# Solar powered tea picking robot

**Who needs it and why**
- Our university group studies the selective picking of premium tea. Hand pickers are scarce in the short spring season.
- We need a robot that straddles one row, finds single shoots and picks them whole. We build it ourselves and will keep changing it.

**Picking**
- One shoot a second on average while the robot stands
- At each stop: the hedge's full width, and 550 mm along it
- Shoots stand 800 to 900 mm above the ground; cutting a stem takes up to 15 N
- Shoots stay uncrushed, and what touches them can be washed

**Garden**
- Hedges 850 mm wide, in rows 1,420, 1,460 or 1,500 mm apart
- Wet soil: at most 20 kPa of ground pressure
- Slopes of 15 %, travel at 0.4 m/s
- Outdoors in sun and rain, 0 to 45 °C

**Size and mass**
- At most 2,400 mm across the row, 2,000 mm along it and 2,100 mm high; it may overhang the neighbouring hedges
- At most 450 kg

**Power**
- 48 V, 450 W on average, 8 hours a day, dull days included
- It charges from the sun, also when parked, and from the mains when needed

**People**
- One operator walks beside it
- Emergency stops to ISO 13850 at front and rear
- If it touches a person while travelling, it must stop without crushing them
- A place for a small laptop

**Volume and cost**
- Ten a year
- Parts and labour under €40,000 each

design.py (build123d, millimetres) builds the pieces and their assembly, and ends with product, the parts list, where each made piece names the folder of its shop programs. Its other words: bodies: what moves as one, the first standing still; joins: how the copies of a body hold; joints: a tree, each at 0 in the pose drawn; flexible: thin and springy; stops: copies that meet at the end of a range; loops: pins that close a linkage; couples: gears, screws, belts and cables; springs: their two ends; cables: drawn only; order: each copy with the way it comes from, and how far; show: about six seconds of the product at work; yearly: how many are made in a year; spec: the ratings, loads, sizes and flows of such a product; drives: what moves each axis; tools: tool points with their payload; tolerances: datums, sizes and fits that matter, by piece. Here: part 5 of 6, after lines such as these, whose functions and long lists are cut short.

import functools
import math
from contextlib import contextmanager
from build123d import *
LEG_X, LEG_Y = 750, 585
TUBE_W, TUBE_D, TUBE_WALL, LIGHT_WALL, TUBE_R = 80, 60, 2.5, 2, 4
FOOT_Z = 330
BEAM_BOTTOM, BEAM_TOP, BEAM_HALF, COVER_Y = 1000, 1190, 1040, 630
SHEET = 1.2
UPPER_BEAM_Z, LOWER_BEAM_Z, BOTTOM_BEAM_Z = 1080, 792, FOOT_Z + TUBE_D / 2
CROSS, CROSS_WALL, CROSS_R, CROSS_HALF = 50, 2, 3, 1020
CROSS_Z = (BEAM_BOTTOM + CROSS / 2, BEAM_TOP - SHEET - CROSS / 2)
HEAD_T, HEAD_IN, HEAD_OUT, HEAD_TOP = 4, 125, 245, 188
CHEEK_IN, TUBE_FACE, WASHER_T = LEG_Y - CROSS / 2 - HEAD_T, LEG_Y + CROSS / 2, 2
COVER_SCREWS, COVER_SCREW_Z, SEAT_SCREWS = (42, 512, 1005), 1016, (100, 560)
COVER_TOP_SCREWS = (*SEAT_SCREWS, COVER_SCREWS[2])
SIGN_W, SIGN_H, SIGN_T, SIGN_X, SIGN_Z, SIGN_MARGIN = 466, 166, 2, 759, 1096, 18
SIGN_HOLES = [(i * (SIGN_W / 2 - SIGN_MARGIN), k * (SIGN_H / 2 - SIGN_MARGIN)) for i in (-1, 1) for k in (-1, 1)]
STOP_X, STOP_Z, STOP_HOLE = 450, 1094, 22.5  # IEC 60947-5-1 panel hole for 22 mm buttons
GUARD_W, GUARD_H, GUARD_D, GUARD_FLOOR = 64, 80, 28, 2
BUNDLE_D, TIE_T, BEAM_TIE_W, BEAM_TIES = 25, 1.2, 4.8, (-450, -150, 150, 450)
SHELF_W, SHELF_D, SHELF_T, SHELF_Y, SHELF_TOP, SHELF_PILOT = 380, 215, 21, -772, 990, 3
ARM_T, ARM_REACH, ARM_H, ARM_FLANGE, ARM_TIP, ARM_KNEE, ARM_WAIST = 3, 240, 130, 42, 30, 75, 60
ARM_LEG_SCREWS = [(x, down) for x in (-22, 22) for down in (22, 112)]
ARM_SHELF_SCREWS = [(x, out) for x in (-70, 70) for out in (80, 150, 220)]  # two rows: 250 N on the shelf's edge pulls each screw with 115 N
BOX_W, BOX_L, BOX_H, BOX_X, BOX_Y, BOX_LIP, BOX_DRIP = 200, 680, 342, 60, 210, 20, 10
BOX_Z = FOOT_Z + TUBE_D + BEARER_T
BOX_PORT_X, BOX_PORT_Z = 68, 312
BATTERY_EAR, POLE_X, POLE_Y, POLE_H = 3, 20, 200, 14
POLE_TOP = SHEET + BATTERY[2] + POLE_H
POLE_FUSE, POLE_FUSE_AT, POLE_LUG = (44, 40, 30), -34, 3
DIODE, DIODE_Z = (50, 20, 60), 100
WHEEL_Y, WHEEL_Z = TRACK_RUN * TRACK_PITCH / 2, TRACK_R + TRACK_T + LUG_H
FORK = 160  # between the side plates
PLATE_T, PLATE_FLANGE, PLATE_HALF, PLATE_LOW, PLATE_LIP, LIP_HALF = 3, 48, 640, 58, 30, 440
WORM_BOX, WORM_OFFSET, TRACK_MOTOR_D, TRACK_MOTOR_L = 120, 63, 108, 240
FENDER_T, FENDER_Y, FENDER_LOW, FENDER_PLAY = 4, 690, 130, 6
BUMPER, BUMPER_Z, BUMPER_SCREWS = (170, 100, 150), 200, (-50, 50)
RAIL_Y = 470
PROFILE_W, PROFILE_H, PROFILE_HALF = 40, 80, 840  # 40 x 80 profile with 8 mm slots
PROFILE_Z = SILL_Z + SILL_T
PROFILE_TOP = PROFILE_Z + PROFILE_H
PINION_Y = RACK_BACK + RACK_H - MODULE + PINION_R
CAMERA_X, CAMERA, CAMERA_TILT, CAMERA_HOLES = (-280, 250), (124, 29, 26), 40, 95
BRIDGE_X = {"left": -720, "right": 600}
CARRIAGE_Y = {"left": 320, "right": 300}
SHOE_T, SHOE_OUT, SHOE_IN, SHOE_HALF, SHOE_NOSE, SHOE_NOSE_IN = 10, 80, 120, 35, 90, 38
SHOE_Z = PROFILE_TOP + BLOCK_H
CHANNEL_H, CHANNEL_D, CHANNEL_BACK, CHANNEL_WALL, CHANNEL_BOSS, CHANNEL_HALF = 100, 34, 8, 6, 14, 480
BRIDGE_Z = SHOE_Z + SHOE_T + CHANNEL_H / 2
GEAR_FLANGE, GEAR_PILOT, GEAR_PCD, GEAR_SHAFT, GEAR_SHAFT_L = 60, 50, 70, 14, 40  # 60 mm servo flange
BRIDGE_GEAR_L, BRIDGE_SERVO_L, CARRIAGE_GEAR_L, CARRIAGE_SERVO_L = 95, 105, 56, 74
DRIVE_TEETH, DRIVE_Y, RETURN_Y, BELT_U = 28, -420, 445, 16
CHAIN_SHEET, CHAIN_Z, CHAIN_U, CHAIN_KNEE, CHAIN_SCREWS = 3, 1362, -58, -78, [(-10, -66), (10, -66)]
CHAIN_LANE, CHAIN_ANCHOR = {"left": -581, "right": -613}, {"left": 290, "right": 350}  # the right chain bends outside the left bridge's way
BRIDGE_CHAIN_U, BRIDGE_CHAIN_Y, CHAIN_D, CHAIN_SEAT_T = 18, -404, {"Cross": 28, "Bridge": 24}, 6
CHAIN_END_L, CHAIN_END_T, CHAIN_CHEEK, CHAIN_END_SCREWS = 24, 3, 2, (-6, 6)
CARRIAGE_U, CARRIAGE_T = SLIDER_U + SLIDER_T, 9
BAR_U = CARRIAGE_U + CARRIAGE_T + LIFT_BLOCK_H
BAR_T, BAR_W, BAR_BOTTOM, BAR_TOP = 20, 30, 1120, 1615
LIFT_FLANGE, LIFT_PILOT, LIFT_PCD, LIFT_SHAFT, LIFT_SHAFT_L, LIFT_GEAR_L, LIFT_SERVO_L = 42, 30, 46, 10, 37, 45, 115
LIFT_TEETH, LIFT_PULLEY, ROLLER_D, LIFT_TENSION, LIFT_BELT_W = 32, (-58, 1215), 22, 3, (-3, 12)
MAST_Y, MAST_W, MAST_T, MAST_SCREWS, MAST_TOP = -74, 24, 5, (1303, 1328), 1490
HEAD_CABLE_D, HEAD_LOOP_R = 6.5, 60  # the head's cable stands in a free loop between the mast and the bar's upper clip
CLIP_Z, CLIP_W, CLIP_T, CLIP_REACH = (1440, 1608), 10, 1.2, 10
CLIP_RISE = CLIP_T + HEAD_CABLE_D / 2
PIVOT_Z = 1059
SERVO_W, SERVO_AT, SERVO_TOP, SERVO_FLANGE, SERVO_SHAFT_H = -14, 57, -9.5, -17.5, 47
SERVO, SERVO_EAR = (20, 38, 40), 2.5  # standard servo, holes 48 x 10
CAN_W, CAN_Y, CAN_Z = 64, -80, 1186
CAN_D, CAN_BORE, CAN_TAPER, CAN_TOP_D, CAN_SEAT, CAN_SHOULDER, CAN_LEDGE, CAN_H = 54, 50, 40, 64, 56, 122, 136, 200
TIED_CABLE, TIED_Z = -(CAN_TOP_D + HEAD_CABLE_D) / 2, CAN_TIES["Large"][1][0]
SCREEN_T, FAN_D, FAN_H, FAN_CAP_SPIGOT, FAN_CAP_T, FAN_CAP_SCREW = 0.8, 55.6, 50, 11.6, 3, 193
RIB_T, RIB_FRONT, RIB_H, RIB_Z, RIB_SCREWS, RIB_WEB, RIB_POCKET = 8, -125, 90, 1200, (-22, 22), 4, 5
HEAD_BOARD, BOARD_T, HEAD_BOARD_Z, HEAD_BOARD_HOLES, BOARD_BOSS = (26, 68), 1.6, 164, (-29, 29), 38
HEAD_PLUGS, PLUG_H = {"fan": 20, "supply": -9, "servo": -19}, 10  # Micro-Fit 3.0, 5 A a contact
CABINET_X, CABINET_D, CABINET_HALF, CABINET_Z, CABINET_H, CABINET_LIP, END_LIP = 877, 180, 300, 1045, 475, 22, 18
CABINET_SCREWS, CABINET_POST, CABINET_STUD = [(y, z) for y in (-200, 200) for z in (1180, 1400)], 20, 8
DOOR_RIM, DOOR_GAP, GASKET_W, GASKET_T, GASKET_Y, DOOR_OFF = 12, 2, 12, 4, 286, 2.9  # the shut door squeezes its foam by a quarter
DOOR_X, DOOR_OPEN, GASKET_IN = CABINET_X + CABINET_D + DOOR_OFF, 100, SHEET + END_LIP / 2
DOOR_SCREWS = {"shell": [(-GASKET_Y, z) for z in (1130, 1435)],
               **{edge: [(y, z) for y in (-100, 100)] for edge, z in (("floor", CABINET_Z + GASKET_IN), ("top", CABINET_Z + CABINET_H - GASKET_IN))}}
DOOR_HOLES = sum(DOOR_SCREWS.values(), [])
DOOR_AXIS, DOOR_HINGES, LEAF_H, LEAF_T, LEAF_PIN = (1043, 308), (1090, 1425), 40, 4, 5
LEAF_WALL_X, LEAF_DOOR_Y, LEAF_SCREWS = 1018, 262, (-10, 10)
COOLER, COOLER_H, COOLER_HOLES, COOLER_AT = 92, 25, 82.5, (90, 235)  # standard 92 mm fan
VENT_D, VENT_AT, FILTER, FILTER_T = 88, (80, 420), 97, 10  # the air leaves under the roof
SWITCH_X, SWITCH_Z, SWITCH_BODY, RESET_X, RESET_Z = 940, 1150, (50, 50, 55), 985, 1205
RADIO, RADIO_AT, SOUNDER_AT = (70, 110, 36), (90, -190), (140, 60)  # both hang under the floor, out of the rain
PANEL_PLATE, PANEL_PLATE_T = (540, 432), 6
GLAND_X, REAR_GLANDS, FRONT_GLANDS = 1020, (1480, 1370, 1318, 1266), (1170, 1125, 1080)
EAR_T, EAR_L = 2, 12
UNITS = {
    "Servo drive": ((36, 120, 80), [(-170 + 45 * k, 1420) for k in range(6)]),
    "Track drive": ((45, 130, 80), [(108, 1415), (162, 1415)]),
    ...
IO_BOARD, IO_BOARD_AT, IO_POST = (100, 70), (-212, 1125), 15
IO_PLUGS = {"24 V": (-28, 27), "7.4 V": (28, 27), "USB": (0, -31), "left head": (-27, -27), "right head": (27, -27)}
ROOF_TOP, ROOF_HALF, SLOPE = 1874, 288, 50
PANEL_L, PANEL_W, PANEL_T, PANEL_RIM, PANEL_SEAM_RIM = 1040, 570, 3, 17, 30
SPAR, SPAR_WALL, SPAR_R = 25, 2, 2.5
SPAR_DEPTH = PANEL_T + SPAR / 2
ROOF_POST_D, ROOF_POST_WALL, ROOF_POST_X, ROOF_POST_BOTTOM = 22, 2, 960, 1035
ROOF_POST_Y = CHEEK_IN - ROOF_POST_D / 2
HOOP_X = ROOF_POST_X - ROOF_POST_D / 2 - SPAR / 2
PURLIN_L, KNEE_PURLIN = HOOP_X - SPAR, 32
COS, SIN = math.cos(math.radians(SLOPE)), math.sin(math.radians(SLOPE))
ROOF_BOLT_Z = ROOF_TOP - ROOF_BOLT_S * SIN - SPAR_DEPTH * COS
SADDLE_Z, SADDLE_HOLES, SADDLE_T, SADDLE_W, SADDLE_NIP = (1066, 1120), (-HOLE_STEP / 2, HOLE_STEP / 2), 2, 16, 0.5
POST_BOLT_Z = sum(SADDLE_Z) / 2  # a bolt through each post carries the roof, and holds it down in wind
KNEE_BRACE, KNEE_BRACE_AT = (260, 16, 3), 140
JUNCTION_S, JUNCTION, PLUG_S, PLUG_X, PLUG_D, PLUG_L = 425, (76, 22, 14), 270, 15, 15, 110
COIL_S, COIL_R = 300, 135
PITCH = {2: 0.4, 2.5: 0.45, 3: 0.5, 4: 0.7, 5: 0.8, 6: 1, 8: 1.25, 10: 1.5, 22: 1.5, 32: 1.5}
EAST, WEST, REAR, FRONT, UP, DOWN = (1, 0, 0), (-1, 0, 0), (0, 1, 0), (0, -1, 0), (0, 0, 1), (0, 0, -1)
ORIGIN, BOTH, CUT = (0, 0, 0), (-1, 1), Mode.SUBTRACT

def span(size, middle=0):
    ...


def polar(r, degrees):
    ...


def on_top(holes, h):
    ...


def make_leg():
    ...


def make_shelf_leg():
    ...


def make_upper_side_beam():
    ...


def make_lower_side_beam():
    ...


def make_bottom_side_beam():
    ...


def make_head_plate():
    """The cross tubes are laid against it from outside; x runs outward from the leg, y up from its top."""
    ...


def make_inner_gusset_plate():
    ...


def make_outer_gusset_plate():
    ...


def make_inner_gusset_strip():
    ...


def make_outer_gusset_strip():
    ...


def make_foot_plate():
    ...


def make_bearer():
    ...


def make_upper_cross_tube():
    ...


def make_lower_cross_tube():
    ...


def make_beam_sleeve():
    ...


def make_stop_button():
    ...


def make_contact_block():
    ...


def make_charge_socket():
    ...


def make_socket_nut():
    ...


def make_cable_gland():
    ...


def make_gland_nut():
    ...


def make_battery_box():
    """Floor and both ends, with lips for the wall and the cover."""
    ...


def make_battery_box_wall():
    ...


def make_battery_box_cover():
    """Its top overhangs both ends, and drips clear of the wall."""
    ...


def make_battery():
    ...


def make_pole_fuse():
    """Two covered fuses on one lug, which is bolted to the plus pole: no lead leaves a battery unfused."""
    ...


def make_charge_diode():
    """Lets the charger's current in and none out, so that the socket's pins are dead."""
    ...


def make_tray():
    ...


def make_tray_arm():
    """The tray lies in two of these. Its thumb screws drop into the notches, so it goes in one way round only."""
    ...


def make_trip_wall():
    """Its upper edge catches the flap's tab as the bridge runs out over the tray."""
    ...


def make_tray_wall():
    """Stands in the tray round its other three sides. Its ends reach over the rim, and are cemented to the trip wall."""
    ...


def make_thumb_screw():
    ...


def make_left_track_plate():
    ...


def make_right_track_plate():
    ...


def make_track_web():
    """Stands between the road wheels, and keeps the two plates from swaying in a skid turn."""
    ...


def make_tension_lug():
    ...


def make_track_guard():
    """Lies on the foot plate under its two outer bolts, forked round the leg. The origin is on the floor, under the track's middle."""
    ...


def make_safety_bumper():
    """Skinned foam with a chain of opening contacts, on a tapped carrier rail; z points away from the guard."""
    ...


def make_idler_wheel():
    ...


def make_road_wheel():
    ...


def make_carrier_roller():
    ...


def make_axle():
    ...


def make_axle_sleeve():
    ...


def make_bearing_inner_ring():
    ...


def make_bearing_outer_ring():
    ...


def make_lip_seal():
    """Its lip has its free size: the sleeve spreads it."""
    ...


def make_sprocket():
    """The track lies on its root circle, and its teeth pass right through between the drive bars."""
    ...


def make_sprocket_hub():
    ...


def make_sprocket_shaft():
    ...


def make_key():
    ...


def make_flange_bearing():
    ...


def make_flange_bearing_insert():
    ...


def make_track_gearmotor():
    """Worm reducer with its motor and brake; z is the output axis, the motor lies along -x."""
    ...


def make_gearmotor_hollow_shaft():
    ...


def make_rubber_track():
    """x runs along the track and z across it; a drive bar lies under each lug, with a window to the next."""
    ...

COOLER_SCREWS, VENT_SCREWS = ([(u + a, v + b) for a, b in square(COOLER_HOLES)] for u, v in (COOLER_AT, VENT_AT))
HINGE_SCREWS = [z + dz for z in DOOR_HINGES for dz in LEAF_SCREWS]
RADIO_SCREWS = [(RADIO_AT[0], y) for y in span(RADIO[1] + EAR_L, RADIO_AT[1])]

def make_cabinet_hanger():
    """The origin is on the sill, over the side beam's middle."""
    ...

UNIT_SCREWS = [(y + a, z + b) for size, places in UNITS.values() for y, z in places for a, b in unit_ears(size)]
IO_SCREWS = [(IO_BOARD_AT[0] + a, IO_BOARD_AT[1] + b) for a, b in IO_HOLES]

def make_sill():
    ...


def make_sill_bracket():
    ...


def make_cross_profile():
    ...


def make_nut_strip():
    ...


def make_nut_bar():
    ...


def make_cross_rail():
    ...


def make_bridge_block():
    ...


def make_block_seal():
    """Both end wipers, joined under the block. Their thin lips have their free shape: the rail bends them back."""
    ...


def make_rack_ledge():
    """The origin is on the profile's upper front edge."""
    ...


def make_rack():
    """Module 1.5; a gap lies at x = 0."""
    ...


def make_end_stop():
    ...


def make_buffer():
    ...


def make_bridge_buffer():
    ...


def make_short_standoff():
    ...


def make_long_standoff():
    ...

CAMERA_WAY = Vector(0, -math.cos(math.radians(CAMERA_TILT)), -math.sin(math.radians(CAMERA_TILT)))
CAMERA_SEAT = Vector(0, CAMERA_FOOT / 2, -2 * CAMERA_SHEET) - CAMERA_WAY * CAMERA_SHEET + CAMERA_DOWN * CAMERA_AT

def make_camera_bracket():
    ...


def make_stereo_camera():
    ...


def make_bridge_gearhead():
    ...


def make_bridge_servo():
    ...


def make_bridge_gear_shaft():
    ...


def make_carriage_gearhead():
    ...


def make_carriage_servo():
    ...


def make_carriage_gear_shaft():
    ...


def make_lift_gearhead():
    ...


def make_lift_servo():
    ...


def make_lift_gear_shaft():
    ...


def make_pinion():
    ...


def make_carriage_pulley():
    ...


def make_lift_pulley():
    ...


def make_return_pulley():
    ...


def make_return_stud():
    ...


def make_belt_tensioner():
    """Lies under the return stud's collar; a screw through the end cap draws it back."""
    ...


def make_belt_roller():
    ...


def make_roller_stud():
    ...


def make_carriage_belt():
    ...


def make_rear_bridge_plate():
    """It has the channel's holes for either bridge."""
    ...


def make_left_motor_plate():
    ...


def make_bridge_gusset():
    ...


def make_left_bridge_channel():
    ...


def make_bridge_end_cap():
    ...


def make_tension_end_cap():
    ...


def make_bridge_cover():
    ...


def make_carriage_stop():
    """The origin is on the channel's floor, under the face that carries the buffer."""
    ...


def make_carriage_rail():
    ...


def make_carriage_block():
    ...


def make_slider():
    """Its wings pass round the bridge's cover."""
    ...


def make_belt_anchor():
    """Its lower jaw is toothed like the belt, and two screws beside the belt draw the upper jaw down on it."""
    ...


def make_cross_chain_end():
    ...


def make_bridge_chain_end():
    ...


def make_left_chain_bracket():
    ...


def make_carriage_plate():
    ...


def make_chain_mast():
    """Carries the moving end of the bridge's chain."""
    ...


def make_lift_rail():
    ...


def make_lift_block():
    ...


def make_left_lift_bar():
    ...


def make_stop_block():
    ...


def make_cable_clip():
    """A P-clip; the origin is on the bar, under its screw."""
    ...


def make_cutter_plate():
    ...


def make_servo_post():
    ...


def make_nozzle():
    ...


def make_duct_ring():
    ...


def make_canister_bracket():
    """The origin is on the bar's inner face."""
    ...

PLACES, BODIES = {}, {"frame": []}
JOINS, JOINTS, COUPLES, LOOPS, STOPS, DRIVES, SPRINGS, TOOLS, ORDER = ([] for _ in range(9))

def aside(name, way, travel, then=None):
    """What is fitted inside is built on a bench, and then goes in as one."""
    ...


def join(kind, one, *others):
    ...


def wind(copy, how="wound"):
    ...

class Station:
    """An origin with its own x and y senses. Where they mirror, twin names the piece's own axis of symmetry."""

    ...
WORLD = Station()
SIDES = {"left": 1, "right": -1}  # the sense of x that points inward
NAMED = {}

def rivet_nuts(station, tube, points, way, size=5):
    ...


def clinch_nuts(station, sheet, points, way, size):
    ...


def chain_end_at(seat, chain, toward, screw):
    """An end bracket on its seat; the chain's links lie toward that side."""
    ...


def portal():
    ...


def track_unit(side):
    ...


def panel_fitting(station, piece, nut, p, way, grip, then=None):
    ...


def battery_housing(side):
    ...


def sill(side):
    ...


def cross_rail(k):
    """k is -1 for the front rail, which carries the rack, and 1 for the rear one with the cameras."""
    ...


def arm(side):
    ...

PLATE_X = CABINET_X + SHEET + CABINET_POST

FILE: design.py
def cabinet():
    box, plate, face = WORLD.at((CABINET_X, 0, CABINET_Z)), WORLD.at((PLATE_X, 0, 0)), PANEL_PLATE_T
    with aside("cabinet", EAST, 50):
        shell = box.fit("Cabinet shell", ORIGIN, UP, 20)
        clinch_nuts(WORLD, shell, [(LEAF_WALL_X, CABINET_HALF - SHEET, z) for z in HINGE_SCREWS], FRONT, 4)
        nuts = {edge: [(CABINET_X + CABINET_D - SHEET, y, z) for y, z in holes] for edge, holes in DOOR_SCREWS.items()}
        clinch_nuts(WORLD, shell, nuts["shell"], WEST, 5)
        for edge, z, out, inward in (("floor", 0, DOWN, UP), ("top", CABINET_H, UP, DOWN)):
            with aside(f"cabinet {edge}", out, 30):
                clinch_nuts(WORLD, end := box.fit(f"Cabinet {edge}", (0, 0, z), out, 20, z=inward), nuts[edge], WEST, 5)
            join("weld", shell, end)
        join("weld", end, box.fit("Rain strip", (0, 0, CABINET_H + SHEET), UP, 20))
        box.fit("Radio receiver", (*RADIO_AT, -SHEET), DOWN, 15)
        box.screws("Button screw M4x12", on_top(RADIO_SCREWS, -SHEET - EAR_T), DOWN)
        box.screws("Lock nut M4", on_top(RADIO_SCREWS, 0), UP)
        panel_fitting(box, "Sounder", "Socket nut", (*SOUNDER_AT, -SHEET), DOWN, SHEET, (80, 0, 0))
    # The standoffs alone fix the cabinet to its hangers, so it stays up when the mounting plate comes out
    WORLD.fit_all("Cabinet standoff", [(CABINET_X + SHEET, y, z) for y, z in CABINET_SCREWS], EAST, 190, z=EAST)
    box.fit("Vent filter", (VENT_AT[0], -CABINET_HALF, VENT_AT[1]), FRONT, 15, z=FRONT)
    box.screws("Screw M4x20", [(x, -CABINET_HALF - FILTER_T, z) for x, z in VENT_SCREWS], FRONT)
    box.fit_all("Lock nut M4", [(x, SHEET - CABINET_HALF, z) for x, z in VENT_SCREWS], REAR, 40, (190, 0, -50), z=REAR)
    with aside("mounting plate", EAST, 190):
        plate.fit("Mounting plate", (0, 0, CABINET_Z + CABINET_H / 2), EAST, 20)
        for name, (_, places) in UNITS.items():
            plate.fit_all(name, [(face, y, z) for y, z in places], EAST, 20)
        plate.screws("Screw M4x8", [(face + EAR_T, y, z) for y, z in UNIT_SCREWS], EAST)
        plate.fit_all("Board standoff", [(face, y, z) for y, z in IO_SCREWS], EAST, 10, z=EAST)
        plate.fit("IO board", (face + IO_POST, *IO_BOARD_AT), EAST, 20, z=EAST)
        plate.screws("Button screw M3x6", [(face + IO_POST + BOARD_T, y, z) for y, z in IO_SCREWS], EAST)
    plate.screws("Screw M6x12", [(face, y, z) for y, z in CABINET_SCREWS], EAST)
    box.fit("Cabinet fan", (*COOLER_AT, 0), (0, -0.4, 1), 22, (160, 0, 0))
    box.fit("Vent filter", (*COOLER_AT, -SHEET), DOWN, 15, z=DOWN)
    box.screws("Screw M4x45", [(x, y, -SHEET - FILTER_T) for x, y in COOLER_SCREWS], DOWN)
    box.screws("Lock nut M4", [(x, y, COOLER_H) for x, y in COOLER_SCREWS], UP, (190, -20, 0))
    for k, glands in zip(BOTH, (FRONT_GLANDS, REAR_GLANDS)):
        for z in glands:
            panel_fitting(WORLD, "Cable gland", "Gland nut", (GLAND_X, k * CABINET_HALF, z), (0, k, 0), SHEET, (80, 0, math.copysign(20, CABINET_Z + CABINET_H / 2 - z)))
    panel_fitting(WORLD, "Switch handle", "Main switch", (SWITCH_X, CABINET_HALF, SWITCH_Z), REAR, SHEET, (160, 0, 0))
    panel_fitting(WORLD, "Reset button", "Reset contact", (RESET_X, CABINET_HALF, RESET_Z), REAR, SHEET, (160, 0, 0))
    cabinet_door()


def cabinet_door():
    door, middle = WORLD.at(body="cabinet door"), (DOOR_X, 0, CABINET_Z + CABINET_H / 2)
    with aside("cabinet door", EAST, 60):
        join("glue", door.fit("Cabinet door", middle, EAST, 20), door.fit("Door gasket", middle, WEST, 20))
        hinges = [WORLD.put([WORLD.add("Wall leaf", (*DOOR_AXIS, z)), door.add("Door leaf", (*DOOR_AXIS, z))], REAR, 70) for z in DOOR_HINGES]
        door.screws("Button screw M4x12", [(DOOR_X + SHEET + LEAF_T, LEAF_DOOR_Y, z) for z in HINGE_SCREWS], EAST)
        door.screws("Lock nut M4", [(DOOR_X, LEAF_DOOR_Y, z) for z in HINGE_SCREWS], WEST)
    WORLD.screws("Button screw M4x10", [(LEAF_WALL_X, CABINET_HALF + LEAF_T, z) for z in HINGE_SCREWS], REAR, (70, 120, 0))
    undone = {}
    for n, (y, z) in enumerate(DOOR_HOLES, 1):
        screw = Station((DOOR_X + SHEET, y, z), body=f"door screw {n}")
        screw.screws("Button screw M5x10", [ORIGIN], EAST)
        undone[screw.body] = 360 * (10 - SHEET - DOOR_OFF + 0.5) / PITCH[5]
        screw.joint("screw", "frame", ORIGIN, EAST, pitch=PITCH[5], range=[0, undone[screw.body]], comes_out=True)
    door.joint("hinge", "frame", (*DOOR_AXIS, DOOR_HINGES[0]), UP, range=[0, DOOR_OPEN], after=undone, holds_by="hand")
    STOPS.append({"joint": door.body, "at": DOOR_OPEN, "between": hinges[0]})


def covers():
    for k in BOTH:
        end, high = Station(ORIGIN, k, k), [i * x for i in BOTH for x in COVER_TOP_SCREWS]
        face, low = end.at((0, -COVER_Y, BEAM_BOTTOM)), [(i * x, COVER_SCREW_Z) for i in BOTH for x in COVER_SCREWS]
        rivet_nuts(end, NAMED[k, "lower tube"], [(x, -LEG_Y - CROSS / 2, z) for x, z in low], FRONT)
        rivet_nuts(end, NAMED[k, "upper tube"], [(x, -LEG_Y, BEAM_TOP - SHEET) for x in high], UP)
        for x in [x for x in BEAM_TIES if k < 0 or x < STOP_X]:
            join("tie", wind(Station(ORIGIN, -k, -k).add("Beam tie", (x, LEG_Y, BEAM_BOTTOM)), "tied"), NAMED[k, "lower tube"])
        end.fit_all("Spacer", [(x, SHEET - COVER_Y, z) for x, z in low], FRONT, 20, z=REAR)
        face.fit("Left beam cover", ORIGIN, FRONT, 80)
        with aside("sign cover" if k > 0 else "rear cover", end.way(FRONT), 80):
            face.fit("Sign cover" if k > 0 else "Right beam cover", ORIGIN, FRONT, 20)
            if k > 0:
                end.fit("Sign", (SIGN_X, -COVER_Y, SIGN_Z), FRONT, 20, z=FRONT)
                end.screws("Button screw M4x10", [(SIGN_X + x, -COVER_Y - SIGN_T, SIGN_Z + z) for x, z in SIGN_HOLES], FRONT)
                end.screws("Lock nut M4", [(SIGN_X + x, SHEET - COVER_Y, SIGN_Z + z) for x, z in SIGN_HOLES], REAR)
            end.fit("Stop guard", (STOP_X, -COVER_Y, STOP_Z), FRONT, 20, z=FRONT)
            panel_fitting(end, "Stop button", "Contact block", (STOP_X, -COVER_Y - GUARD_FLOOR, STOP_Z), FRONT, GUARD_FLOOR + SHEET)
        end.screws("Button screw M5x30", [(x, -COVER_Y, z) for x, z in low], FRONT)
        end.screws("Button screw M5x12", [(x, -LEG_Y, BEAM_TOP) for x in high if k < 0 or x not in SEAT_SCREWS], UP)
    seat = WORLD.at((0, 0, BEAM_TOP))
    seat.fit("Chain seat", ORIGIN, FRONT, 70)
    seat.screws("Button screw M5x16", [(x, -LEG_Y, CHAIN_SEAT_T) for x in SEAT_SCREWS], UP)
    for side, y in CHAIN_LANE.items():
        chain_end_at(seat.at((CHAIN_ANCHOR[side], y, CHAIN_SEAT_T)), "Cross", WEST, "Button screw M4x8")
    leg = WORLD.at((LEG_X, -LEG_Y - TUBE_D / 2, SHELF_TOP - SHELF_T))
    rivet_nuts(leg, NAMED["right", "front leg"], [(x, 0, -z) for x, z in ARM_LEG_SCREWS], FRONT, 6)
    for piece in ("Shelf arm", "Outer shelf arm"):
        leg.fit(piece, ORIGIN, FRONT, 30)
    leg.screws("Screw M6x16", [(x, -ARM_T, -z) for x, z in ARM_LEG_SCREWS], FRONT)
    WORLD.fit("Shelf", (LEG_X, SHELF_Y, SHELF_TOP - SHELF_T), UP, 30)
    leg.screws("Tapping screw 4.2x16", [(x, -y, -ARM_T) for x, y in ARM_SHELF_SCREWS], DOWN)


def on_roof(face, x, s, out=0):
    """A point on a roof face: -1 the front slope, 0 the top (s from its front edge), 1 the rear slope."""
    if face == 0:
        return Vector(x, s - PANEL_W / 2, ROOF_TOP + out)
    return Vector(x, face * (ROOF_HALF + s * COS + out * SIN), ROOF_TOP - s * SIN + out * COS)


def roof_normal(face):
    return on_roof(face, 0, 0, 1) - on_roof(face, 0, 0)

def roof():
    spars, bolts = {-1: [], 0: [], 1: []}, [(i, k) for i in BOTH for k in BOTH]
    with aside("roof", UP, 650):
        hoops = []
        for x in (-HOOP_X, 0, HOOP_X):
            hoop = {0: WORLD.fit("Ridge bar", on_roof(0, x, PANEL_W / 2, -SPAR_DEPTH), UP, 40, x=REAR)}
            for k in BOTH:
                down = on_roof(k, 0, 1) - on_roof(k, 0, 0)
                hoop[k] = WORLD.fit("End rafter" if x else "Middle rafter", on_roof(k, x, 0, -SPAR_DEPTH), (0, k, 0), 40, z=roof_normal(k), x=down)
                join("weld", hoop[0], hoop[k])
                if x:
                    a, b = on_roof(k, 0, KNEE_BRACE_AT, -SPAR_DEPTH), Vector(0, k * (ROOF_HALF - KNEE_BRACE_AT), ROOF_TOP - SPAR_DEPTH)
                    across = Vector(x + math.copysign((SPAR + KNEE_BRACE[2]) / 2, x), 0, 0)
                    join("weld", WORLD.fit("Knee brace", (a + b) / 2 + across, (math.copysign(1, x), 0, 0), 20, z=EAST, x=b - a), hoop[0], hoop[k])
            if hoops:
                for face, places in ((-1, (KNEE_PURLIN, PANEL_W - SPAR / 2)), (0, span(PANEL_W - 2 * KNEE_PURLIN, PANEL_W / 2)), (1, (KNEE_PURLIN, PANEL_W - SPAR / 2))):
                    purlins = WORLD.fit_all("Purlin", [on_roof(face, x - HOOP_X / 2, s, -SPAR_DEPTH) for s in places], roof_normal(face), 40, z=roof_normal(face))
                    spars[face].append([*purlins, hoop[face], hoops[-1][face]])
                    for purlin in purlins:
                        join("weld", purlin, hoop[face], hoops[-1][face])
            hoops.append(hoop)
        for i, k in bolts:
            corner = Station((i * ROOF_POST_X, k * ROOF_POST_Y, 0), i, k)
            corner.fit("Crush sleeve", (-ROOF_POST_D / 2, 0, ROOF_BOLT_Z), WEST, 30, z=WEST)
            post = corner.fit("Roof post", (0, 0, ROOF_POST_BOTTOM), EAST, 30, twin="x")
            join("press", post, corner.fit("Post plug", (0, 0, ROOF_POST_BOTTOM), DOWN, 20))
            corner.screws("Screw M6x55", [(ROOF_POST_D / 2, 0, ROOF_BOLT_Z)], EAST)
            corner.screws("Lock nut M6", [(-ROOF_POST_D / 2 - SPAR, 0, ROOF_BOLT_Z)], WEST)
        for face in (-1, 0, 1):
            normal, panels = roof_normal(face), []
            for i, bed in zip(BOTH, spars[face]):
                parts = [WORLD.add(piece, on_roof(face, 0, PANEL_W / 2), normal, (i, 0, 0)) for piece in ("Solar panel", "Solar cells")]
                panels.append(WORLD.put(parts, normal, 30)[0])
                join("glue", parts[0], *bed)
            join("glue", WORLD.fit("Junction box", on_roof(face, 0, JUNCTION_S), normal, 20, z=normal), *panels)
            for i, panel in zip(BOTH, panels):
                join("glue", WORLD.fit("Solar plug", on_roof(face, i * PLUG_X, PLUG_S), normal, 20, z=normal), panel)
    for n, (i, k) in enumerate(bolts, 1):
        cheek = WORLD.at((i * ROOF_POST_X, k * CHEEK_IN, 0))
        cheek.screws("Screw M6x35", [(0, -k * ROOF_POST_D, POST_BOLT_Z)], (0, -k, 0))
        cheek.screws("Lock nut M6", [(0, k * HEAD_T, POST_BOLT_Z)], (0, k, 0))
        for clip in cheek.fit_all("Saddle clip", [(0, 0, z) for z in SADDLE_Z], (0, -k, 0), 30, z=(0, -k, 0)):
            join("clamp", clip, f"Roof post-{n}")
        cheek.screws("Screw M4x8", [(x, -k * (SADDLE_NIP + SADDLE_T), z) for x in SADDLE_HOLES for z in SADDLE_Z], (0, -k, 0))


portal()
for SIDE in SIDES:
    track_unit(SIDE)
    battery_housing(SIDE)
    sill(SIDE)
cross_rail(1)
cross_rail(-1)
BRIDGE_ENDS = {side: arm(side) for side in SIDES}
for SIDE, (OUTER, INNER) in BRIDGE_ENDS.items():
    STOPS.append({"joint": f"{SIDE} bridge", "at": OUTER, "between": [NAMED[SIDE, "plate"], NAMED[SIDE, "end buffer", 1]]})
    STOPS.append({"joint": f"{SIDE} bridge", "at": INNER, "between": [NAMED[side, "buffer"] for side in SIDES]})
cabinet()
roof()
covers()


# ================================================================ Cables
CABLES = []
BEND = 3.6  # a cable's bend radius, in diameters
TRACK_D, BRIDGE_D, MOTOR_D = 11, 8, 6.5  # 3 x 4 mm2 for 25 A; 1.5 mm2 cores for 10 A; 0.75 mm2 cores for 5 A
POWER_D, FEED_D, SOLAR_D = 7.5, 6.8, 5.5  # single cores: 16 mm2 for 100 A; 10 mm2 for 75 A; 4 mm2 for 40 A
SIGNAL_D, WIRE_D, LANE = 5, 3, 7.8
BUNDLE = [(0, 0)] + [polar(LANE, 60 * k) for k in range(6)]  # seven lanes through one gland
SIDE_BUNDLE = {"motor": (0, 6.4), "plus": (7.4, -3.2), "minus": (-7.4, -3.2), "stop": (0, -2.2), "encoder": (0, -8.5)}
CONDUIT_D, CHAIN_R, CHAIN_RISE = 24, 83, {name: CHAIN_END_T + 0.5 + d / 2 for name, d in CHAIN_D.items()}
CHAIN_LOOP, CHAIN_TURN = {"left": -935, "right": -55}, {"left": 85, "right": 130}
RUN_Y, RUN_Z, DROP_Y, FEED_Y = 535, BEAM_BOTTOM - BUNDLE_D / 2, 640, -512


def on(body, *points):
    return [(body, Vector(p)) for p in points]


def cable(d, *corners, radius=None, finish="black rubber"):
    """Straight runs between the corners of a way, each corner rounded."""
    runs = [b - a for (_, a), (_, b) in zip(corners, corners[1:])]
    through = [(*corners[0], runs[0])]
    for n, ((body, corner), before, after) in enumerate(zip(corners[1:], runs, runs[1:])):
        room = min(before.length / (1 if n == 0 else 2), after.length / (1 if n == len(runs) - 2 else 2))
        reach = min((radius or BEND * d) * math.tan(math.radians(before.get_angle(after) / 2)), room)
        through += [(body, corner - before.normalized() * reach, before), (body, corner + after.normalized() * reach, after)]
    through.append((*corners[-1], runs[-1]))
    kept = through[:1] + [b for a, b in zip(through, through[1:]) if (b[1] - a[1]).length > 0.5]
    CABLES.append({"d": d, "finish": finish, "through": [[body, list(p), list(way.normalized())] for body, p, way in kept]})


def beyond_loop(*corners):
    """The last cable goes on along these corners, and spans the way to the first of them freely."""
    cable(CABLES[-1]["d"], *corners)
    rest = CABLES.pop()
    CABLES[-1]["through"] += rest["through"]


def beside(trunk, lane):
    """The corners of one lane of a bundle that starts along y."""
    offset, corners = Vector(lane[0], 0, lane[1]), []
    runs = [(b - a).normalized() for (_, a), (_, b) in zip(trunk, trunk[1:])]
    for (body, corner), before, after in zip(trunk, runs[:1] + runs, runs + runs[-1:]):
        offset -= before * offset.dot(before + after) / before.dot(before + after)
        corners.append((body, corner + offset))
        offset -= after * offset.dot(after)
    return corners


def terminal(unit, end, aside=0, n=0):
    """A point on a unit's upper (1) or lower (-1) terminal strip."""
    (_, h, depth), places = UNITS[unit]
    return Vector(PLATE_X + PANEL_PLATE_T + depth, places[n][0] + aside, places[n][1] + end * (h / 2 - 10))


def io_plug(name):
    y, z = IO_PLUGS[name]
    return Vector(PLATE_X + PANEL_PLATE_T + IO_POST + BOARD_T + PLUG_H, IO_BOARD_AT[0] + y, IO_BOARD_AT[1] + z)


def inside(d, a, b, finish="black rubber"):
    """From one terminal to another, in front of the units."""
    x = min(max(a.X, b.X, GLAND_X - 40) + BEND * d, GLAND_X + 5)
    cable(d, *on("frame", a, (x, a.Y, a.Z), (x, b.Y, b.Z), b), finish=finish)


def outgoing(d, start, trunk, lane, *tail, radius=None, finish="black rubber"):
    """From a terminal out through a gland, along a bundle and on to its own end."""
    way = beside(trunk, lane)
    cable(d, *on("frame", start, (way[0][1].X, start.Y, start.Z)), *way, *tail, radius=radius, finish=finish)


def gland(k, z, y):
    """The first corners of a bundle that leaves the cabinet's front (-1) or rear (1) side, and turns at y."""
    return on("frame", (GLAND_X, k * (CABINET_HALF - 42), z), (GLAND_X, y, z))


def side_cables(side, n, z, turn):
    """Battery, stop button and track motor of one side; the left bundle is tied under the rear beam."""
    box = Station((SIDES[side] * (BOX_X - LEG_X), BOX_Y, BOX_Z), SIDES[side])
    x, low, port = box.origin.X, RUN_Z - 30 * n, BOX_Z + BOX_PORT_Z
    tied = [(k * u, y, low) for k in (1, -1) for u, y in ((600, RUN_Y), (510, LEG_Y))[::k]] * (side == "left")
    trunk = gland(1, z, turn) + on("frame", (GLAND_X, turn, low + 100), (GLAND_X, RUN_Y, low + 20), (GLAND_X - 90, RUN_Y, low), *tied,
                                   (x, RUN_Y, low), (x, RUN_Y, port + 100), (x, DROP_Y, port + 100))
    into_box = trunk + on("frame", (x, DROP_Y, port), box.point((0, BOX_L / 2 - 50, BOX_PORT_Z)))
    port_y, minus = -BOX_L / 2, box.origin + Vector(-POLE_X, POLE_Y, POLE_TOP)
    main, charge = (box.origin + Vector(POLE_X + k * POLE_FUSE[0] / 4, POLE_Y + POLE_FUSE_AT, POLE_TOP + POLE_FUSE[2]) for k in BOTH)
    for lane, k, pole in (("plus", 1, main), ("minus", -1, minus)):
        outgoing(POWER_D, terminal("Main breaker", -1, 9 * k), into_box, SIDE_BUNDLE[lane], *on("frame", (pole.X, pole.Y, port), pole))
    pins = {k: [box.point((BOX_PORT_X - 4 * k, port_y + y, BOX_PORT_Z)) for y in (14, 60)] for k in BOTH}
    diode = {k: [box.point((12 * k, port_y + y, DIODE_Z)) for y in (60, SHEET + DIODE[1])] for k in BOTH}
    cable(SOLAR_D, *on("frame", *pins[1], *diode[1]), finish="red rubber")
    cable(SOLAR_D, *on("frame", charge, (charge.X, charge.Y, port), box.point((-12, port_y + 60, BOX_PORT_Z)), *diode[-1]), finish="red rubber")
    cable(SOLAR_D, *on("frame", *pins[-1], minus - Vector(0, 150, 6), minus - Vector(0, 8, 6)))
    for k, lane in zip(BOTH, ("motor", "encoder")):  # both bumpers are in series with the housing's button, through the gland's two free lanes
        u, w = SIDE_BUNDLE[lane]
        flank, inlet = TUBE_W / 2 + SIGNAL_D - BOX_X, (BUMPER_SCREWS[1] - BOX_X, k * (FENDER_Y + 12) - BOX_Y)
        way = [(4 * k - BOX_PORT_X, port_y + SHEET + 44, BOX_PORT_Z + w), (4 * k - BOX_PORT_X, 150, BOX_PORT_Z + w), (u, BOX_L / 2 - 50, BOX_PORT_Z + w),
               (u, BOX_L / 2 + 60 - 8 * k, BOX_PORT_Z + w), (flank, BOX_L / 2 + 60 - 8 * k, -TUBE_D / 2), (*inlet, -TUBE_D / 2), (*inlet, BUMPER_Z + BUMPER[1] / 2 - BOX_Z)]
        cable(SIGNAL_D, *on("frame", *map(box.point, way)))
    button = on("frame", box.point((-BOX_PORT_X, 150, BOX_PORT_Z)), box.point((-BOX_PORT_X, port_y + SHEET + 44, BOX_PORT_Z)))
    if side == "right":
        outgoing(SIGNAL_D, terminal("Safety relay", -1, 5), into_box, SIDE_BUNDLE["stop"], *button)
    else:  # in series with the front button, by a lead that is tied under the front beam
        flank, tied_z, feed = TUBE_W / 2 + SIGNAL_D - LEG_X, BEAM_BOTTOM - BUNDLE_D + SIGNAL_D, STOP_X - 10
        cable(SIGNAL_D, *on("frame", (feed, SHEET + 44 - COVER_Y, STOP_Z), (feed, -RUN_Y, STOP_Z), (feed, -RUN_Y, tied_z), (feed - 110, -LEG_Y, tied_z), (-510, -LEG_Y, tied_z),
                            (-600, -RUN_Y, tied_z), (flank, -RUN_Y, tied_z), (flank, -RUN_Y, LOWER_BEAM_Z), (flank, RUN_Y - 60, LOWER_BEAM_Z)),
              *beside(into_box, SIDE_BUNDLE["stop"])[-3:], *button)
    gear_x, lid = SIDES[side] * (FORK / 2 + PLATE_T + WORM_BOX / 2 - LEG_X), WHEEL_Z + WORM_OFFSET + 70
    for lane, d, k, y in (("motor", TRACK_D, -1, WHEEL_Y - 105), ("encoder", SIGNAL_D, 1, WHEEL_Y - 135)):
        lane_x = x + SIDES[side] * (44 + 5 * k)
        outgoing(d, terminal("Track drive", -1, 8 * k, n), trunk[:-1] + on("frame", (lane_x, DROP_Y - 30, port + 100)), SIDE_BUNDLE[lane],
                 *on("frame", (lane_x, DROP_Y - 30, FOOT_Z + 10), (gear_x, WHEEL_Y, FOOT_Z + 10), (gear_x, y, FOOT_Z + 10), (gear_x, y, lid)))


def camera_cables():
    """The rear stop button's lead shares their conduit."""
    y, z = RUN_Y - 30, CROSS_Z[0] + 12
    trunk = gland(1, REAR_GLANDS[3], 360) + on("frame", (GLAND_X, 360, RUN_Z), (GLAND_X, y, RUN_Z), (680, y, RUN_Z), (560, RUN_Y + 10, z))
    outgoing(SIGNAL_D, terminal("Safety relay", -1, 2), trunk, BUNDLE[0],
             *on("frame", (-STOP_X, RUN_Y + 10, z), (-STOP_X, RUN_Y + 10, STOP_Z), (-STOP_X, COVER_Y - SHEET - 44, STOP_Z)))
    for lane, x in zip((1, 4), CAMERA_X):
        socket = Vector(x + CAMERA[0] / 2, RAIL_Y, PROFILE_Z) + CAMERA_SEAT + CAMERA_WAY * CAMERA[2] / 2
        riser = on("frame", (x + 220, RUN_Y + 10, z), (x + 220, RUN_Y, PROFILE_TOP + 20))
        outgoing(SIGNAL_D, terminal("Vision computer", 1, 10 * lane + 10), trunk, BUNDLE[lane], *riser,
                 *on("frame", (x + 170, RUN_Y, PROFILE_TOP + 75), (x + 105, RUN_Y, PROFILE_TOP + 30), (x + 105, RUN_Y, socket.Z), socket + Vector(43, 0, 0), socket), radius=30)
        cable(CONDUIT_D, *(trunk[1:] if x < 0 else on("frame", (x + 300, RUN_Y + 10, z))), riser[0], *on("frame", (x + 220, RUN_Y, BEAM_TOP - 20)), radius=3.2 * CONDUIT_D, finish="black plastic")


def solar_cables():
    """Each face's two panels are in series, with a tracker of their own."""
    eave = on_roof(1, 0, PANEL_W).Z - 45
    trunk = gland(1, REAR_GLANDS[0], 500) + on("frame", (GLAND_X, 560, eave), (GLAND_X, 625, eave), (140, 625, eave))
    lie, axis = SOLAR_D / 2 + 0.5, 9
    for n, face in enumerate((-1, 0, 1)):
        for k in BOTH:
            at = lambda x, s, out=lie, face=face: on_roof(face, k * x, s, out)
            box, plug_end = at(JUNCTION[0] / 2, JUNCTION_S, 7), at(PLUG_X, PLUG_S + PLUG_L / 2, axis)
            if face < 0:  # the spare length is coiled on the front slope
                turns = [(COIL_R * (1 - 0.012 * (j % 5) - 0.012 * k), 22 + 30 * j) for j in range(1, 12)]
                coil = [at(polar(r, a)[1], COIL_S + polar(r, a)[0] * (0.92 + 0.03 * k), 23 + 3 * k) for r, a in turns]
                cable(SOLAR_D, *on("frame", box, at(75, JUNCTION_S, 12), *coil, at(45, JUNCTION_S + 5, 24), at(PLUG_X, JUNCTION_S - 60, axis), plug_end), radius=COIL_R)
            else:
                cable(SOLAR_D, *on("frame", box, at(70, JUNCTION_S, 7), at(70, JUNCTION_S - 45), at(PLUG_X, JUNCTION_S - 65, axis), plug_end))
            lane_x, start = 84 + 7 * n, PLUG_S - PLUG_L / 2
            knee = lambda side, x: on_roof(0, k * x, PANEL_W / 2 + side * (ROOF_HALF + 4), 12)
            way = [at(PLUG_X, start, axis), at(PLUG_X, start - 45, axis)]
            way += [at(3, start - 110), knee(-1, 3), on_roof(0, k * lane_x, 130, lie)] if face < 0 else [at(lane_x, start - 45)]
            way += [knee(1, lane_x)] * (face < 1) + [on_roof(1, k * lane_x, PANEL_W + 30, lie), Vector(k * lane_x, 625, eave - 25)]
            pole = 14 * n - 14 + 3.5 * k
            outgoing(SOLAR_D, terminal("Solar isolator", -1, pole), trunk, BUNDLE[2 * n + 1 + (k > 0)], *on("frame", *reversed(way)))
            inside(SOLAR_D, terminal("Solar isolator", 1, pole), terminal("Charge tracker", 1, 10 * k, n), "red rubber" if k > 0 else "black rubber")


def head_plug(can, name):
    return Vector(can.point((0, -BOARD_BOSS - BOARD_T - PLUG_H, HEAD_BOARD_Z + HEAD_PLUGS[name])))


def arm_cables(side, n):
    sx, x, y, lane_y, anchor = SIDES[side], BRIDGE_X[side], CARRIAGE_Y[side], CHAIN_LANE[side], CHAIN_ANCHOR[side]
    bridge, carriage, lift = f"{side} bridge", f"{side} carriage", f"{side} lift"
    u = lambda *points: [(x + sx * a, b, c) for a, b, c in points]
    low, high, loop, link = BEAM_TOP + CHAIN_SEAT_T + CHAIN_RISE["Cross"], CHAIN_Z + CHAIN_RISE["Cross"], CHAIN_LOOP[side], CHAIN_END_L / 2
    slot, turn = 1 - n, x + CHAIN_TURN[side]
    rise = PROFILE_HALF - 10 - 40 * slot  # beyond the pinion's reach, the bundle climbs from behind the beam onto it
    feed = gland(-1, FRONT_GLANDS[slot], FEED_Y) + on("frame", (rise + 75, FEED_Y - 10 * slot, FRONT_GLANDS[slot] + 20 * slot), (rise, -ROOF_POST_Y, low), (rise - 65, lane_y, low), (anchor + 100, lane_y, low))
    cross = on(bridge, (loop, lane_y, low), (loop, lane_y, high))
    trunk = feed + cross + on(bridge, (x + sx * CHAIN_U + link, lane_y, high), (turn, lane_y, high))
    cable(CHAIN_D["Cross"], *on("frame", (anchor - link, lane_y, low)), *cross, *on(bridge, (x + sx * CHAIN_U - link, lane_y, high)), radius=CHAIN_R, finish="black plastic")
    low, high, lane_u = BRIDGE_Z + CHANNEL_H / 2 + CHAIN_RISE["Bridge"], MAST_TOP + CHAIN_RISE["Bridge"], BRIDGE_CHAIN_U
    along = on(bridge, *u((lane_u, BRIDGE_CHAIN_Y + link, low))) + on(carriage, *u((lane_u, y + 130, low), (lane_u, y + 130, high)))
    cable(CHAIN_D["Bridge"], *along, *on(carriage, *u((lane_u, y + MAST_Y + link, high))), radius=(high - low) / 2, finish="black plastic")
    whole = trunk + on(bridge, (turn, -455, CHAIN_Z + 15), *u((lane_u, -455, low + 12))) + along + on(carriage, *u((lane_u, y + MAST_Y - link, high), (lane_u, y - 135, high)))
    for lane, sizes, back, colour in ((1, (BRIDGE_D, MOTOR_D, MOTOR_D), 40, "orange rubber"), (4, [SIGNAL_D] * 3, 11, "black rubber")):
        drive = lambda axis: (sizes[axis], terminal("Servo drive", -1, 8 if lane == 1 else -8, 3 * n + axis))
        z = SHOE_Z + SHOE_T + BRIDGE_GEAR_L + BRIDGE_SERVO_L - back
        outgoing(*drive(0), trunk, BUNDLE[lane], *on(bridge, (turn, -PINION_Y, z), (x + GEAR_FLANGE / 2 + 8, -PINION_Y, z)), radius=CHAIN_R)
        w = back - CARRIAGE_GEAR_L - CARRIAGE_SERVO_L
        outgoing(*drive(1), trunk, BUNDLE[lane + 1], *on(bridge, (turn, -470, CHAIN_Z + 30), *u((w, DRIVE_Y, CHAIN_Z + 45), (w, DRIVE_Y, BRIDGE_Z + GEAR_FLANGE / 2 + 8))), radius=CHAIN_R)
        w, (v, z) = CARRIAGE_U - LIFT_GEAR_L - LIFT_SERVO_L + back, LIFT_PULLEY
        outgoing(*drive(2), whole, BUNDLE[lane + 2], *on(carriage, *u((w, y - 135, high - 20), (w, y - 5, high - 110), (w, y - 5, z - 62), (w, y + v, z - 62), (w, y + v, z - LIFT_FLANGE / 2 - 7))), radius=CHAIN_R, finish=colour)
    can, bar_face = Station(u((BAR_U + CAN_W, y + CAN_Y, CAN_Z))[0], sx, body=lift), BAR_U + BAR_T + CLIP_RISE
    supply, fan, servo = (head_plug(can, name) for name in ("supply", "fan", "servo"))
    out = Vector(0, -22, 0)
    outgoing(HEAD_CABLE_D, io_plug(f"{side} head"), whole[:-2], BUNDLE[0],
             *on(carriage, *u(*[(lane_u, y + MAST_Y - link - HEAD_LOOP_R, high + dz) for dz in (0, HEAD_LOOP_R)])), radius=CHAIN_R)
    clipped = u(*[(bar_face, y - CLIP_REACH, z) for z in (BAR_TOP, CLIP_Z[0] - 16)])
    tied = [Vector(can.point((TIED_CABLE, 0, TIED_Z + dz))) for dz in (14, -46)]
    drip = [(supply.X, supply.Y + out.Y, tied[1].Z), supply + out]  # it comes up to its plug, so that water runs off
    beyond_loop(*on(lift, *clipped, *tied, *drip, supply))
    hub = [can.point((0, -3.5, z)) for z in (CAN_H + 18, CAN_LEDGE + SCREEN_T + FAN_H)]
    cable(WIRE_D, *on(lift, fan, fan + out / 2, (fan.X, fan.Y + out.Y / 2, hub[0][2]), *hub))
    z, end = PIVOT_Z + SERVO_AT, y + sx * (SERVO_TOP - SERVO[1])
    round_bar = u((BAR_U + 32, y - 60, z + 22), (BAR_U + 32, end + 25, z + 22)) * (sx < 0)
    cable(WIRE_D, *on(lift, servo, servo + out / 2, (servo.X, servo.Y + out.Y / 2, z + 100), *u((BAR_U + 32, y + RIB_FRONT - 8, z + 22)), *round_bar,
                      *u((BAR_U + SERVO_W, end - sx * 25, z), (BAR_U + SERVO_W, end, z))))


def cabinet_wiring():
    for end, dz in ((terminal("Main breaker", 1, 9), 12), (terminal("Terminal block", 1, 31), -12)):
        inside(POWER_D, end, Vector(SWITCH_X + SWITCH_BODY[0] / 2, CABINET_HALF - 45, SWITCH_Z + dz), "red rubber")
    inside(POWER_D, terminal("Main breaker", 1, -9), terminal("Terminal block", 1, 13))
    supply, cooler = terminal("Terminal block", -1, 40), Vector(CABINET_X + COOLER_AT[0], COOLER_AT[1], CABINET_Z + COOLER_H)
    cable(WIRE_D, *on("frame", supply, (GLAND_X + 20, supply.Y, supply.Z), (GLAND_X + 20, cooler.Y - 30, cooler.Z + 25), cooler + Vector(0, 0, 25), cooler))
    inside(POWER_D, terminal("Terminal block", 1, -19), terminal("Contactor", 1, 9), "red rubber")
    inside(POWER_D, terminal("Contactor", -1, 9), terminal("Contactor", 1, 9, 1), "red rubber")
    inside(POWER_D, terminal("Contactor", -1, 9, 1), terminal("Fuse block", -1, 9), "red rubber")
    inside(POWER_D, terminal("Terminal block", 1, -37), terminal("Fuse block", -1, -9))  # minus is not switched: it closes the precharge circuit
    for end in BOTH:
        inside(SOLAR_D, terminal("Contactor", end, 9, 1), terminal("Precharge relay", end, 4), "red rubber")
    for k, colour in ((1, "red rubber"), (-1, "black rubber")):
        inside(FEED_D, terminal("Charge fuse block", -1, 9 * k), terminal("Main breaker", -1, 9 * k), colour)
        for n in range(2):
            inside(FEED_D, terminal("Fuse block", k, 10 + 8 * n if k > 0 else 17 * n), terminal("Track drive", 1, 9 * k, n), colour)
    for n in range(6):
        inside(BRIDGE_D if n % 3 == 0 else MOTOR_D, terminal("Fuse block", 1, 2 - 4 * n), terminal("Servo drive", 1, 0, n))
    for n in range(3):
        inside(MOTOR_D, terminal("Charge tracker", -1, 0, n), terminal("Charge fuse block", 1, 10 * n - 10))
    for first, off, colour in ((terminal("Vision computer", 1, -40), 10, "purple rubber"), (terminal("Safety relay", 1, -6), -10, "yellow rubber")):
        bus = [first] + [terminal("Servo drive", 1, off, n) for n in range(6)] + [terminal("Track drive", 1, 1.6 * off, n) for n in range(2)]
        for a, b in zip(bus, bus[1:]):  # the CAN bus, and the quick stop line
            inside(WIRE_D, a, b, colour)
    inside(MOTOR_D, terminal("Fuse block", -1, -18), terminal("Servo converter", 1), "grey rubber")
    for a, b in ((terminal("Terminal block", -1, -35), terminal("Logic converter", 1)), (terminal("Logic converter", -1), terminal("Terminal block", -1, -20)),
                 (terminal("Terminal block", -1, -5), terminal("Safety relay", -1, -7)), (terminal("Safety relay", 1), io_plug("24 V")),  # the suction fans' supply
                 (terminal("Servo converter", -1), io_plug("7.4 V"))):
        inside(BRIDGE_D, a, b, "grey rubber")
    for a, b in ((terminal("Terminal block", -1, 25), terminal("Vision computer", -1, -40)), (terminal("Terminal block", -1, 10), terminal("Safety relay", 1, -3)),
                 (terminal("Safety relay", 1, 6), terminal("Contactor", 1, -12)), (terminal("Safety relay", 1, 3), terminal("Precharge relay", 1, -4)),
                 (terminal("Precharge relay", -1, -4), terminal("Contactor", 1, -12, 1)),
                 (terminal("Safety relay", -1, -3), terminal("Contactor", -1, -15, 1)), (terminal("Contactor", -1, -8, 1), terminal("Contactor", -1, -12)),  # the mirror contacts
                 (terminal("Safety relay", -1, 6), Vector(RESET_X + 15, CABINET_HALF - 35, RESET_Z))):
        inside(SIGNAL_D, a, b, "grey rubber")
    usb, port = io_plug("USB") - Vector(PLUG_H / 2, 0, 0), terminal("Vision computer", -1, -15)
    cable(SIGNAL_D, *on("frame", port, (GLAND_X, port.Y, port.Z), (GLAND_X, usb.Y, usb.Z - 24), usb - Vector(0, 0, 24), usb), finish="grey rubber")
    stop, trunk = Vector(STOP_X, SHEET + 44 - COVER_Y, STOP_Z), gland(-1, FRONT_GLANDS[2], -380) + on("frame", (GLAND_X, -380, RUN_Z), (GLAND_X, -RUN_Y, RUN_Z))
    outgoing(SIGNAL_D, terminal("Safety relay", -1), trunk, BUNDLE[0], *on("frame", (STOP_X, -RUN_Y, RUN_Z), (STOP_X, -RUN_Y, STOP_Z), stop), radius=40)
    radio = Vector(CABINET_X + RADIO_AT[0], RADIO_AT[1] - RADIO[1] / 2, CABINET_Z - RADIO[2] / 2 - 5)
    for lane, dx, start in ((4, -15, terminal("Safety relay", -1, -6)), (5, 5, terminal("Vision computer", -1, 25))):
        outgoing(SIGNAL_D, start, gland(-1, FRONT_GLANDS[2], -360), BUNDLE[lane], *on("frame", (radio.X + dx, -360, radio.Z), radio + Vector(dx, 0, 0)))
    output, sounder = terminal("Vision computer", -1, 55), Vector(CABINET_X + SOUNDER_AT[0], SOUNDER_AT[1], CABINET_Z + 14 - SHEET)
    cable(WIRE_D, *on("frame", output, (GLAND_X + 15, output.Y, output.Z), (GLAND_X + 15, sounder.Y, sounder.Z + 50), sounder + Vector(0, 0, 20), sounder))
    x, y, z = LEG_X - SHELF_W / 2, SHELF_Y + SHELF_D / 2, SHELF_TOP + SIGNAL_D / 2 + 0.5  # the laptop's network lead lies on the shelf
    loop = [(x + 10 + polar(28, a)[0], y - 10 - a / 20, z + 28 + polar(28, a)[1]) for a in (-135, -225, -315, -405)]
    outgoing(SIGNAL_D, terminal("Vision computer", -1, 40), trunk, BUNDLE[1], *on("frame", (GLAND_X, y, RUN_Z), (x + SHELF_W, y - 15, z + 18), (x + SHELF_W - 70, y - 12, z), (x + 90, y - 8, z),
             *[(a, b, c + 8) for a, b, c in loop], (x - 40, y - 16, z + 6), (x - 35, y - 30, z - 45), (x + 40, y - 50, z - 95)), radius=30, finish="white rubber")


for N, SIDE in enumerate(SIDES):
    side_cables(SIDE, N, REAR_GLANDS[N + 1], 455 - 35 * N)
    arm_cables(SIDE, N)
camera_cables()
solar_cables()
cabinet_wiring()


def placed(part, piece):
    return [at * part for at in PLACES[piece]]


if __name__ == "__main__":
    assembly = Compound(children=[
        *placed(make_leg(), "Leg"),  # Leg
        *placed(make_lower_side_beam(), "Lower side beam"),  # Lower side beam
        *placed(make_bottom_side_beam(), "Bottom side beam"),  # Bottom side beam
        *placed(make_foot_plate(), "Foot plate"),  # Foot plate
        *placed(make_head_plate(), "Head plate"),  # Head plate
        *placed(make_inner_gusset_plate(), "Inner gusset plate"),  # Inner gusset plate
        *placed(make_inner_gusset_strip(), "Inner gusset strip"),  # Inner gusset strip
        *placed(make_outer_gusset_plate(), "Outer gusset plate"),  # Outer gusset plate
        *placed(make_outer_gusset_strip(), "Outer gusset strip"),  # Outer gusset strip
        *placed(make_upper_side_beam(), "Upper side beam"),  # Upper side beam
        *placed(make_tray_arm(), "Tray arm"),  # Tray arm
        *placed(make_bearer(), "Bearer"),  # Bearer
        *placed(make_shelf_leg(), "Shelf leg"),  # Shelf leg
        *placed(make_lower_cross_tube(), "Lower cross tube"),  # Lower cross tube
        *placed(make_upper_cross_tube(), "Upper cross tube"),  # Upper cross tube
        *placed(make_beam_sleeve(), "Beam sleeve"),  # Beam sleeve
        *placed(make_right_track_plate(), "Right track plate"),  # Right track plate
        *placed(make_tension_lug(), "Tension lug"),  # Tension lug
        *placed(make_track_gearmotor(), "Track gearmotor"),  # Track gearmotor
        *placed(make_gearmotor_hollow_shaft(), "Gearmotor hollow shaft"),  # Gearmotor hollow shaft
        *placed(make_sprocket_shaft(), "Sprocket shaft"),  # Sprocket shaft
        *placed(make_key(), "Key"),  # Key
        *placed(make_sprocket_hub(), "Sprocket hub"),  # Sprocket hub
        *placed(make_sprocket(), "Sprocket"),  # Sprocket
        *placed(make_idler_wheel(), "Idler wheel"),  # Idler wheel
        *placed(make_axle(), "Axle"),  # Axle
        *placed(make_bearing_inner_ring(), "Bearing inner ring"),  # Bearing inner ring
        *placed(make_bearing_outer_ring(), "Bearing outer ring"),  # Bearing outer ring
        *placed(make_lip_seal(), "Lip seal"),  # Lip seal
        *placed(make_axle_sleeve(), "Axle sleeve"),  # Axle sleeve
        *placed(make_road_wheel(), "Road wheel"),  # Road wheel
        *placed(make_carrier_roller(), "Carrier roller"),  # Carrier roller
        *placed(make_track_web(), "Track web"),  # Track web
        *placed(make_rubber_track(), "Rubber track"),  # Rubber track
        *placed(make_left_track_plate(), "Left track plate"),  # Left track plate
        *placed(make_flange_bearing(), "Flange bearing"),  # Flange bearing
        *placed(make_flange_bearing_insert(), "Flange bearing insert"),  # Flange bearing insert
        *placed(make_track_guard(), "Track guard"),  # Track guard
        *placed(make_safety_bumper(), "Safety bumper"),  # Safety bumper
        *placed(make_battery_box(), "Battery box"),  # Battery box
        *placed(make_stop_button(), "Stop button"),  # Stop button
        *placed(make_contact_block(), "Contact block"),  # Contact block
        *placed(make_charge_socket(), "Charge socket"),  # Charge socket
        *placed(make_socket_nut(), "Socket nut"),  # Socket nut
        *placed(make_cable_gland(), "Cable gland"),  # Cable gland
        *placed(make_gland_nut(), "Gland nut"),  # Gland nut
        *placed(make_battery(), "Battery"),  # Battery
        *placed(make_pole_fuse(), "Pole fuse"),  # Pole fuse
        *placed(make_charge_diode(), "Charge diode"),  # Charge diode
        *placed(make_battery_box_wall(), "Battery box wall"),  # Battery box wall
        *placed(make_battery_box_cover(), "Battery box cover"),  # Battery box cover
        *placed(make_tray(), "Tray"),  # Tray
        *placed(make_trip_wall(), "Trip wall"),  # Trip wall
        *placed(make_tray_wall(), "Tray wall"),  # Tray wall
        *placed(make_thumb_screw(), "Thumb screw"),  # Thumb screw
        *placed(make_sill(), "Sill"),  # Sill
        *placed(make_sill_bracket(), "Sill bracket"),  # Sill bracket
        *placed(make_cabinet_hanger(), "Cabinet hanger"),  # Cabinet hanger
        *placed(make_cross_profile(), "Cross profile"),  # Cross profile
        *placed(make_nut_strip(), "Nut strip"),  # Nut strip
        *placed(make_nut_bar(), "Nut bar"),  # Nut bar
        *placed(make_cross_rail(), "Cross rail"),  # Cross rail
        *placed(make_bridge_block(), "Bridge block"),  # Bridge block
        *placed(make_block_seal(), "Block seal"),  # Block seal

        *placed(make_camera_bracket(), "Camera bracket"),  # Camera bracket
        *placed(make_stereo_camera(), "Stereo camera"),  # Stereo camera
        *placed(make_end_stop(), "End stop"),  # End stop
        *placed(make_short_standoff(), "Short standoff"),  # Short standoff
        *placed(make_buffer(), "Buffer"),  # Buffer
        *placed(make_bridge_buffer(), "Bridge buffer"),  # Bridge buffer
        *placed(make_rack_ledge(), "Rack ledge"),  # Rack ledge
        *placed(make_rack(), "Rack"),  # Rack
        *placed(make_left_bridge_channel(), "Left bridge channel"),  # Left bridge channel
        *placed(make_bridge_gusset(), "Bridge gusset"),  # Bridge gusset
        *placed(make_carriage_rail(), "Carriage rail"),  # Carriage rail
        *placed(make_carriage_block(), "Carriage block"),  # Carriage block
        *placed(make_carriage_stop(), "Carriage stop"),  # Carriage stop
        *placed(make_carriage_gearhead(), "Carriage gearhead"),  # Carriage gearhead
        *placed(make_carriage_servo(), "Carriage servo"),  # Carriage servo
        *placed(make_carriage_gear_shaft(), "Carriage gear shaft"),  # Carriage gear shaft
        *placed(make_belt_tensioner(), "Belt tensioner"),  # Belt tensioner
        *placed(make_carriage_pulley(), "Carriage pulley"),  # Carriage pulley
        *placed(make_return_stud(), "Return stud"),  # Return stud
        *placed(make_return_pulley(), "Return pulley"),  # Return pulley
        *placed(make_carriage_belt(), "Carriage belt"),  # Carriage belt
        *placed(make_belt_anchor(), "Belt anchor"),  # Belt anchor
        *placed(make_slider(), "Slider"),  # Slider
        *placed(make_bridge_end_cap(), "Bridge end cap"),  # Bridge end cap
        *placed(make_tension_end_cap(), "Tension end cap"),  # Tension end cap
        *placed(make_bridge_chain_end(), "Bridge chain end"),  # Bridge chain end
        *placed(make_bridge_cover(), "Bridge cover"),  # Bridge cover
        *placed(make_left_motor_plate(), "Left motor plate"),  # Left motor plate
        *placed(make_long_standoff(), "Long standoff"),  # Long standoff
        *placed(make_bridge_gearhead(), "Bridge gearhead"),  # Bridge gearhead
        *placed(make_bridge_servo(), "Bridge servo"),  # Bridge servo
        *placed(make_bridge_gear_shaft(), "Bridge gear shaft"),  # Bridge gear shaft
        *placed(make_pinion(), "Pinion"),  # Pinion
        *placed(make_left_chain_bracket(), "Left chain bracket"),  # Left chain bracket
        *placed(make_cross_chain_end(), "Cross chain end"),  # Cross chain end
        *placed(make_rear_bridge_plate(), "Rear bridge plate"),  # Rear bridge plate
        *placed(make_carriage_plate(), "Carriage plate"),  # Carriage plate
        *placed(make_lift_gearhead(), "Lift gearhead"),  # Lift gearhead
        *placed(make_lift_servo(), "Lift servo"),  # Lift servo
        *placed(make_lift_gear_shaft(), "Lift gear shaft"),  # Lift gear shaft
        *placed(make_lift_pulley(), "Lift pulley"),  # Lift pulley
        *placed(make_roller_stud(), "Roller stud"),  # Roller stud
        *placed(make_belt_roller(), "Belt roller"),  # Belt roller
        *placed(make_lift_block(), "Lift block"),  # Lift block
        *placed(make_chain_mast(), "Chain mast"),  # Chain mast
        *placed(make_left_lift_bar(), "Left lift bar"),  # Left lift bar
        *placed(make_lift_rail(), "Lift rail"),  # Lift rail
        *placed(make_stop_block(), "Stop block"),  # Stop block
        *placed(make_cable_clip(), "Cable clip"),  # Cable clip
        *placed(make_canister_bracket(), "Canister bracket"),  # Canister bracket
        *placed(make_cutter_plate(), "Cutter plate"),  # Cutter plate
        *placed(make_nozzle(), "Nozzle"),  # Nozzle
        *placed(make_duct_ring(), "Duct ring"),  # Duct ring
        *placed(make_servo_post(), "Servo post"),  # Servo post
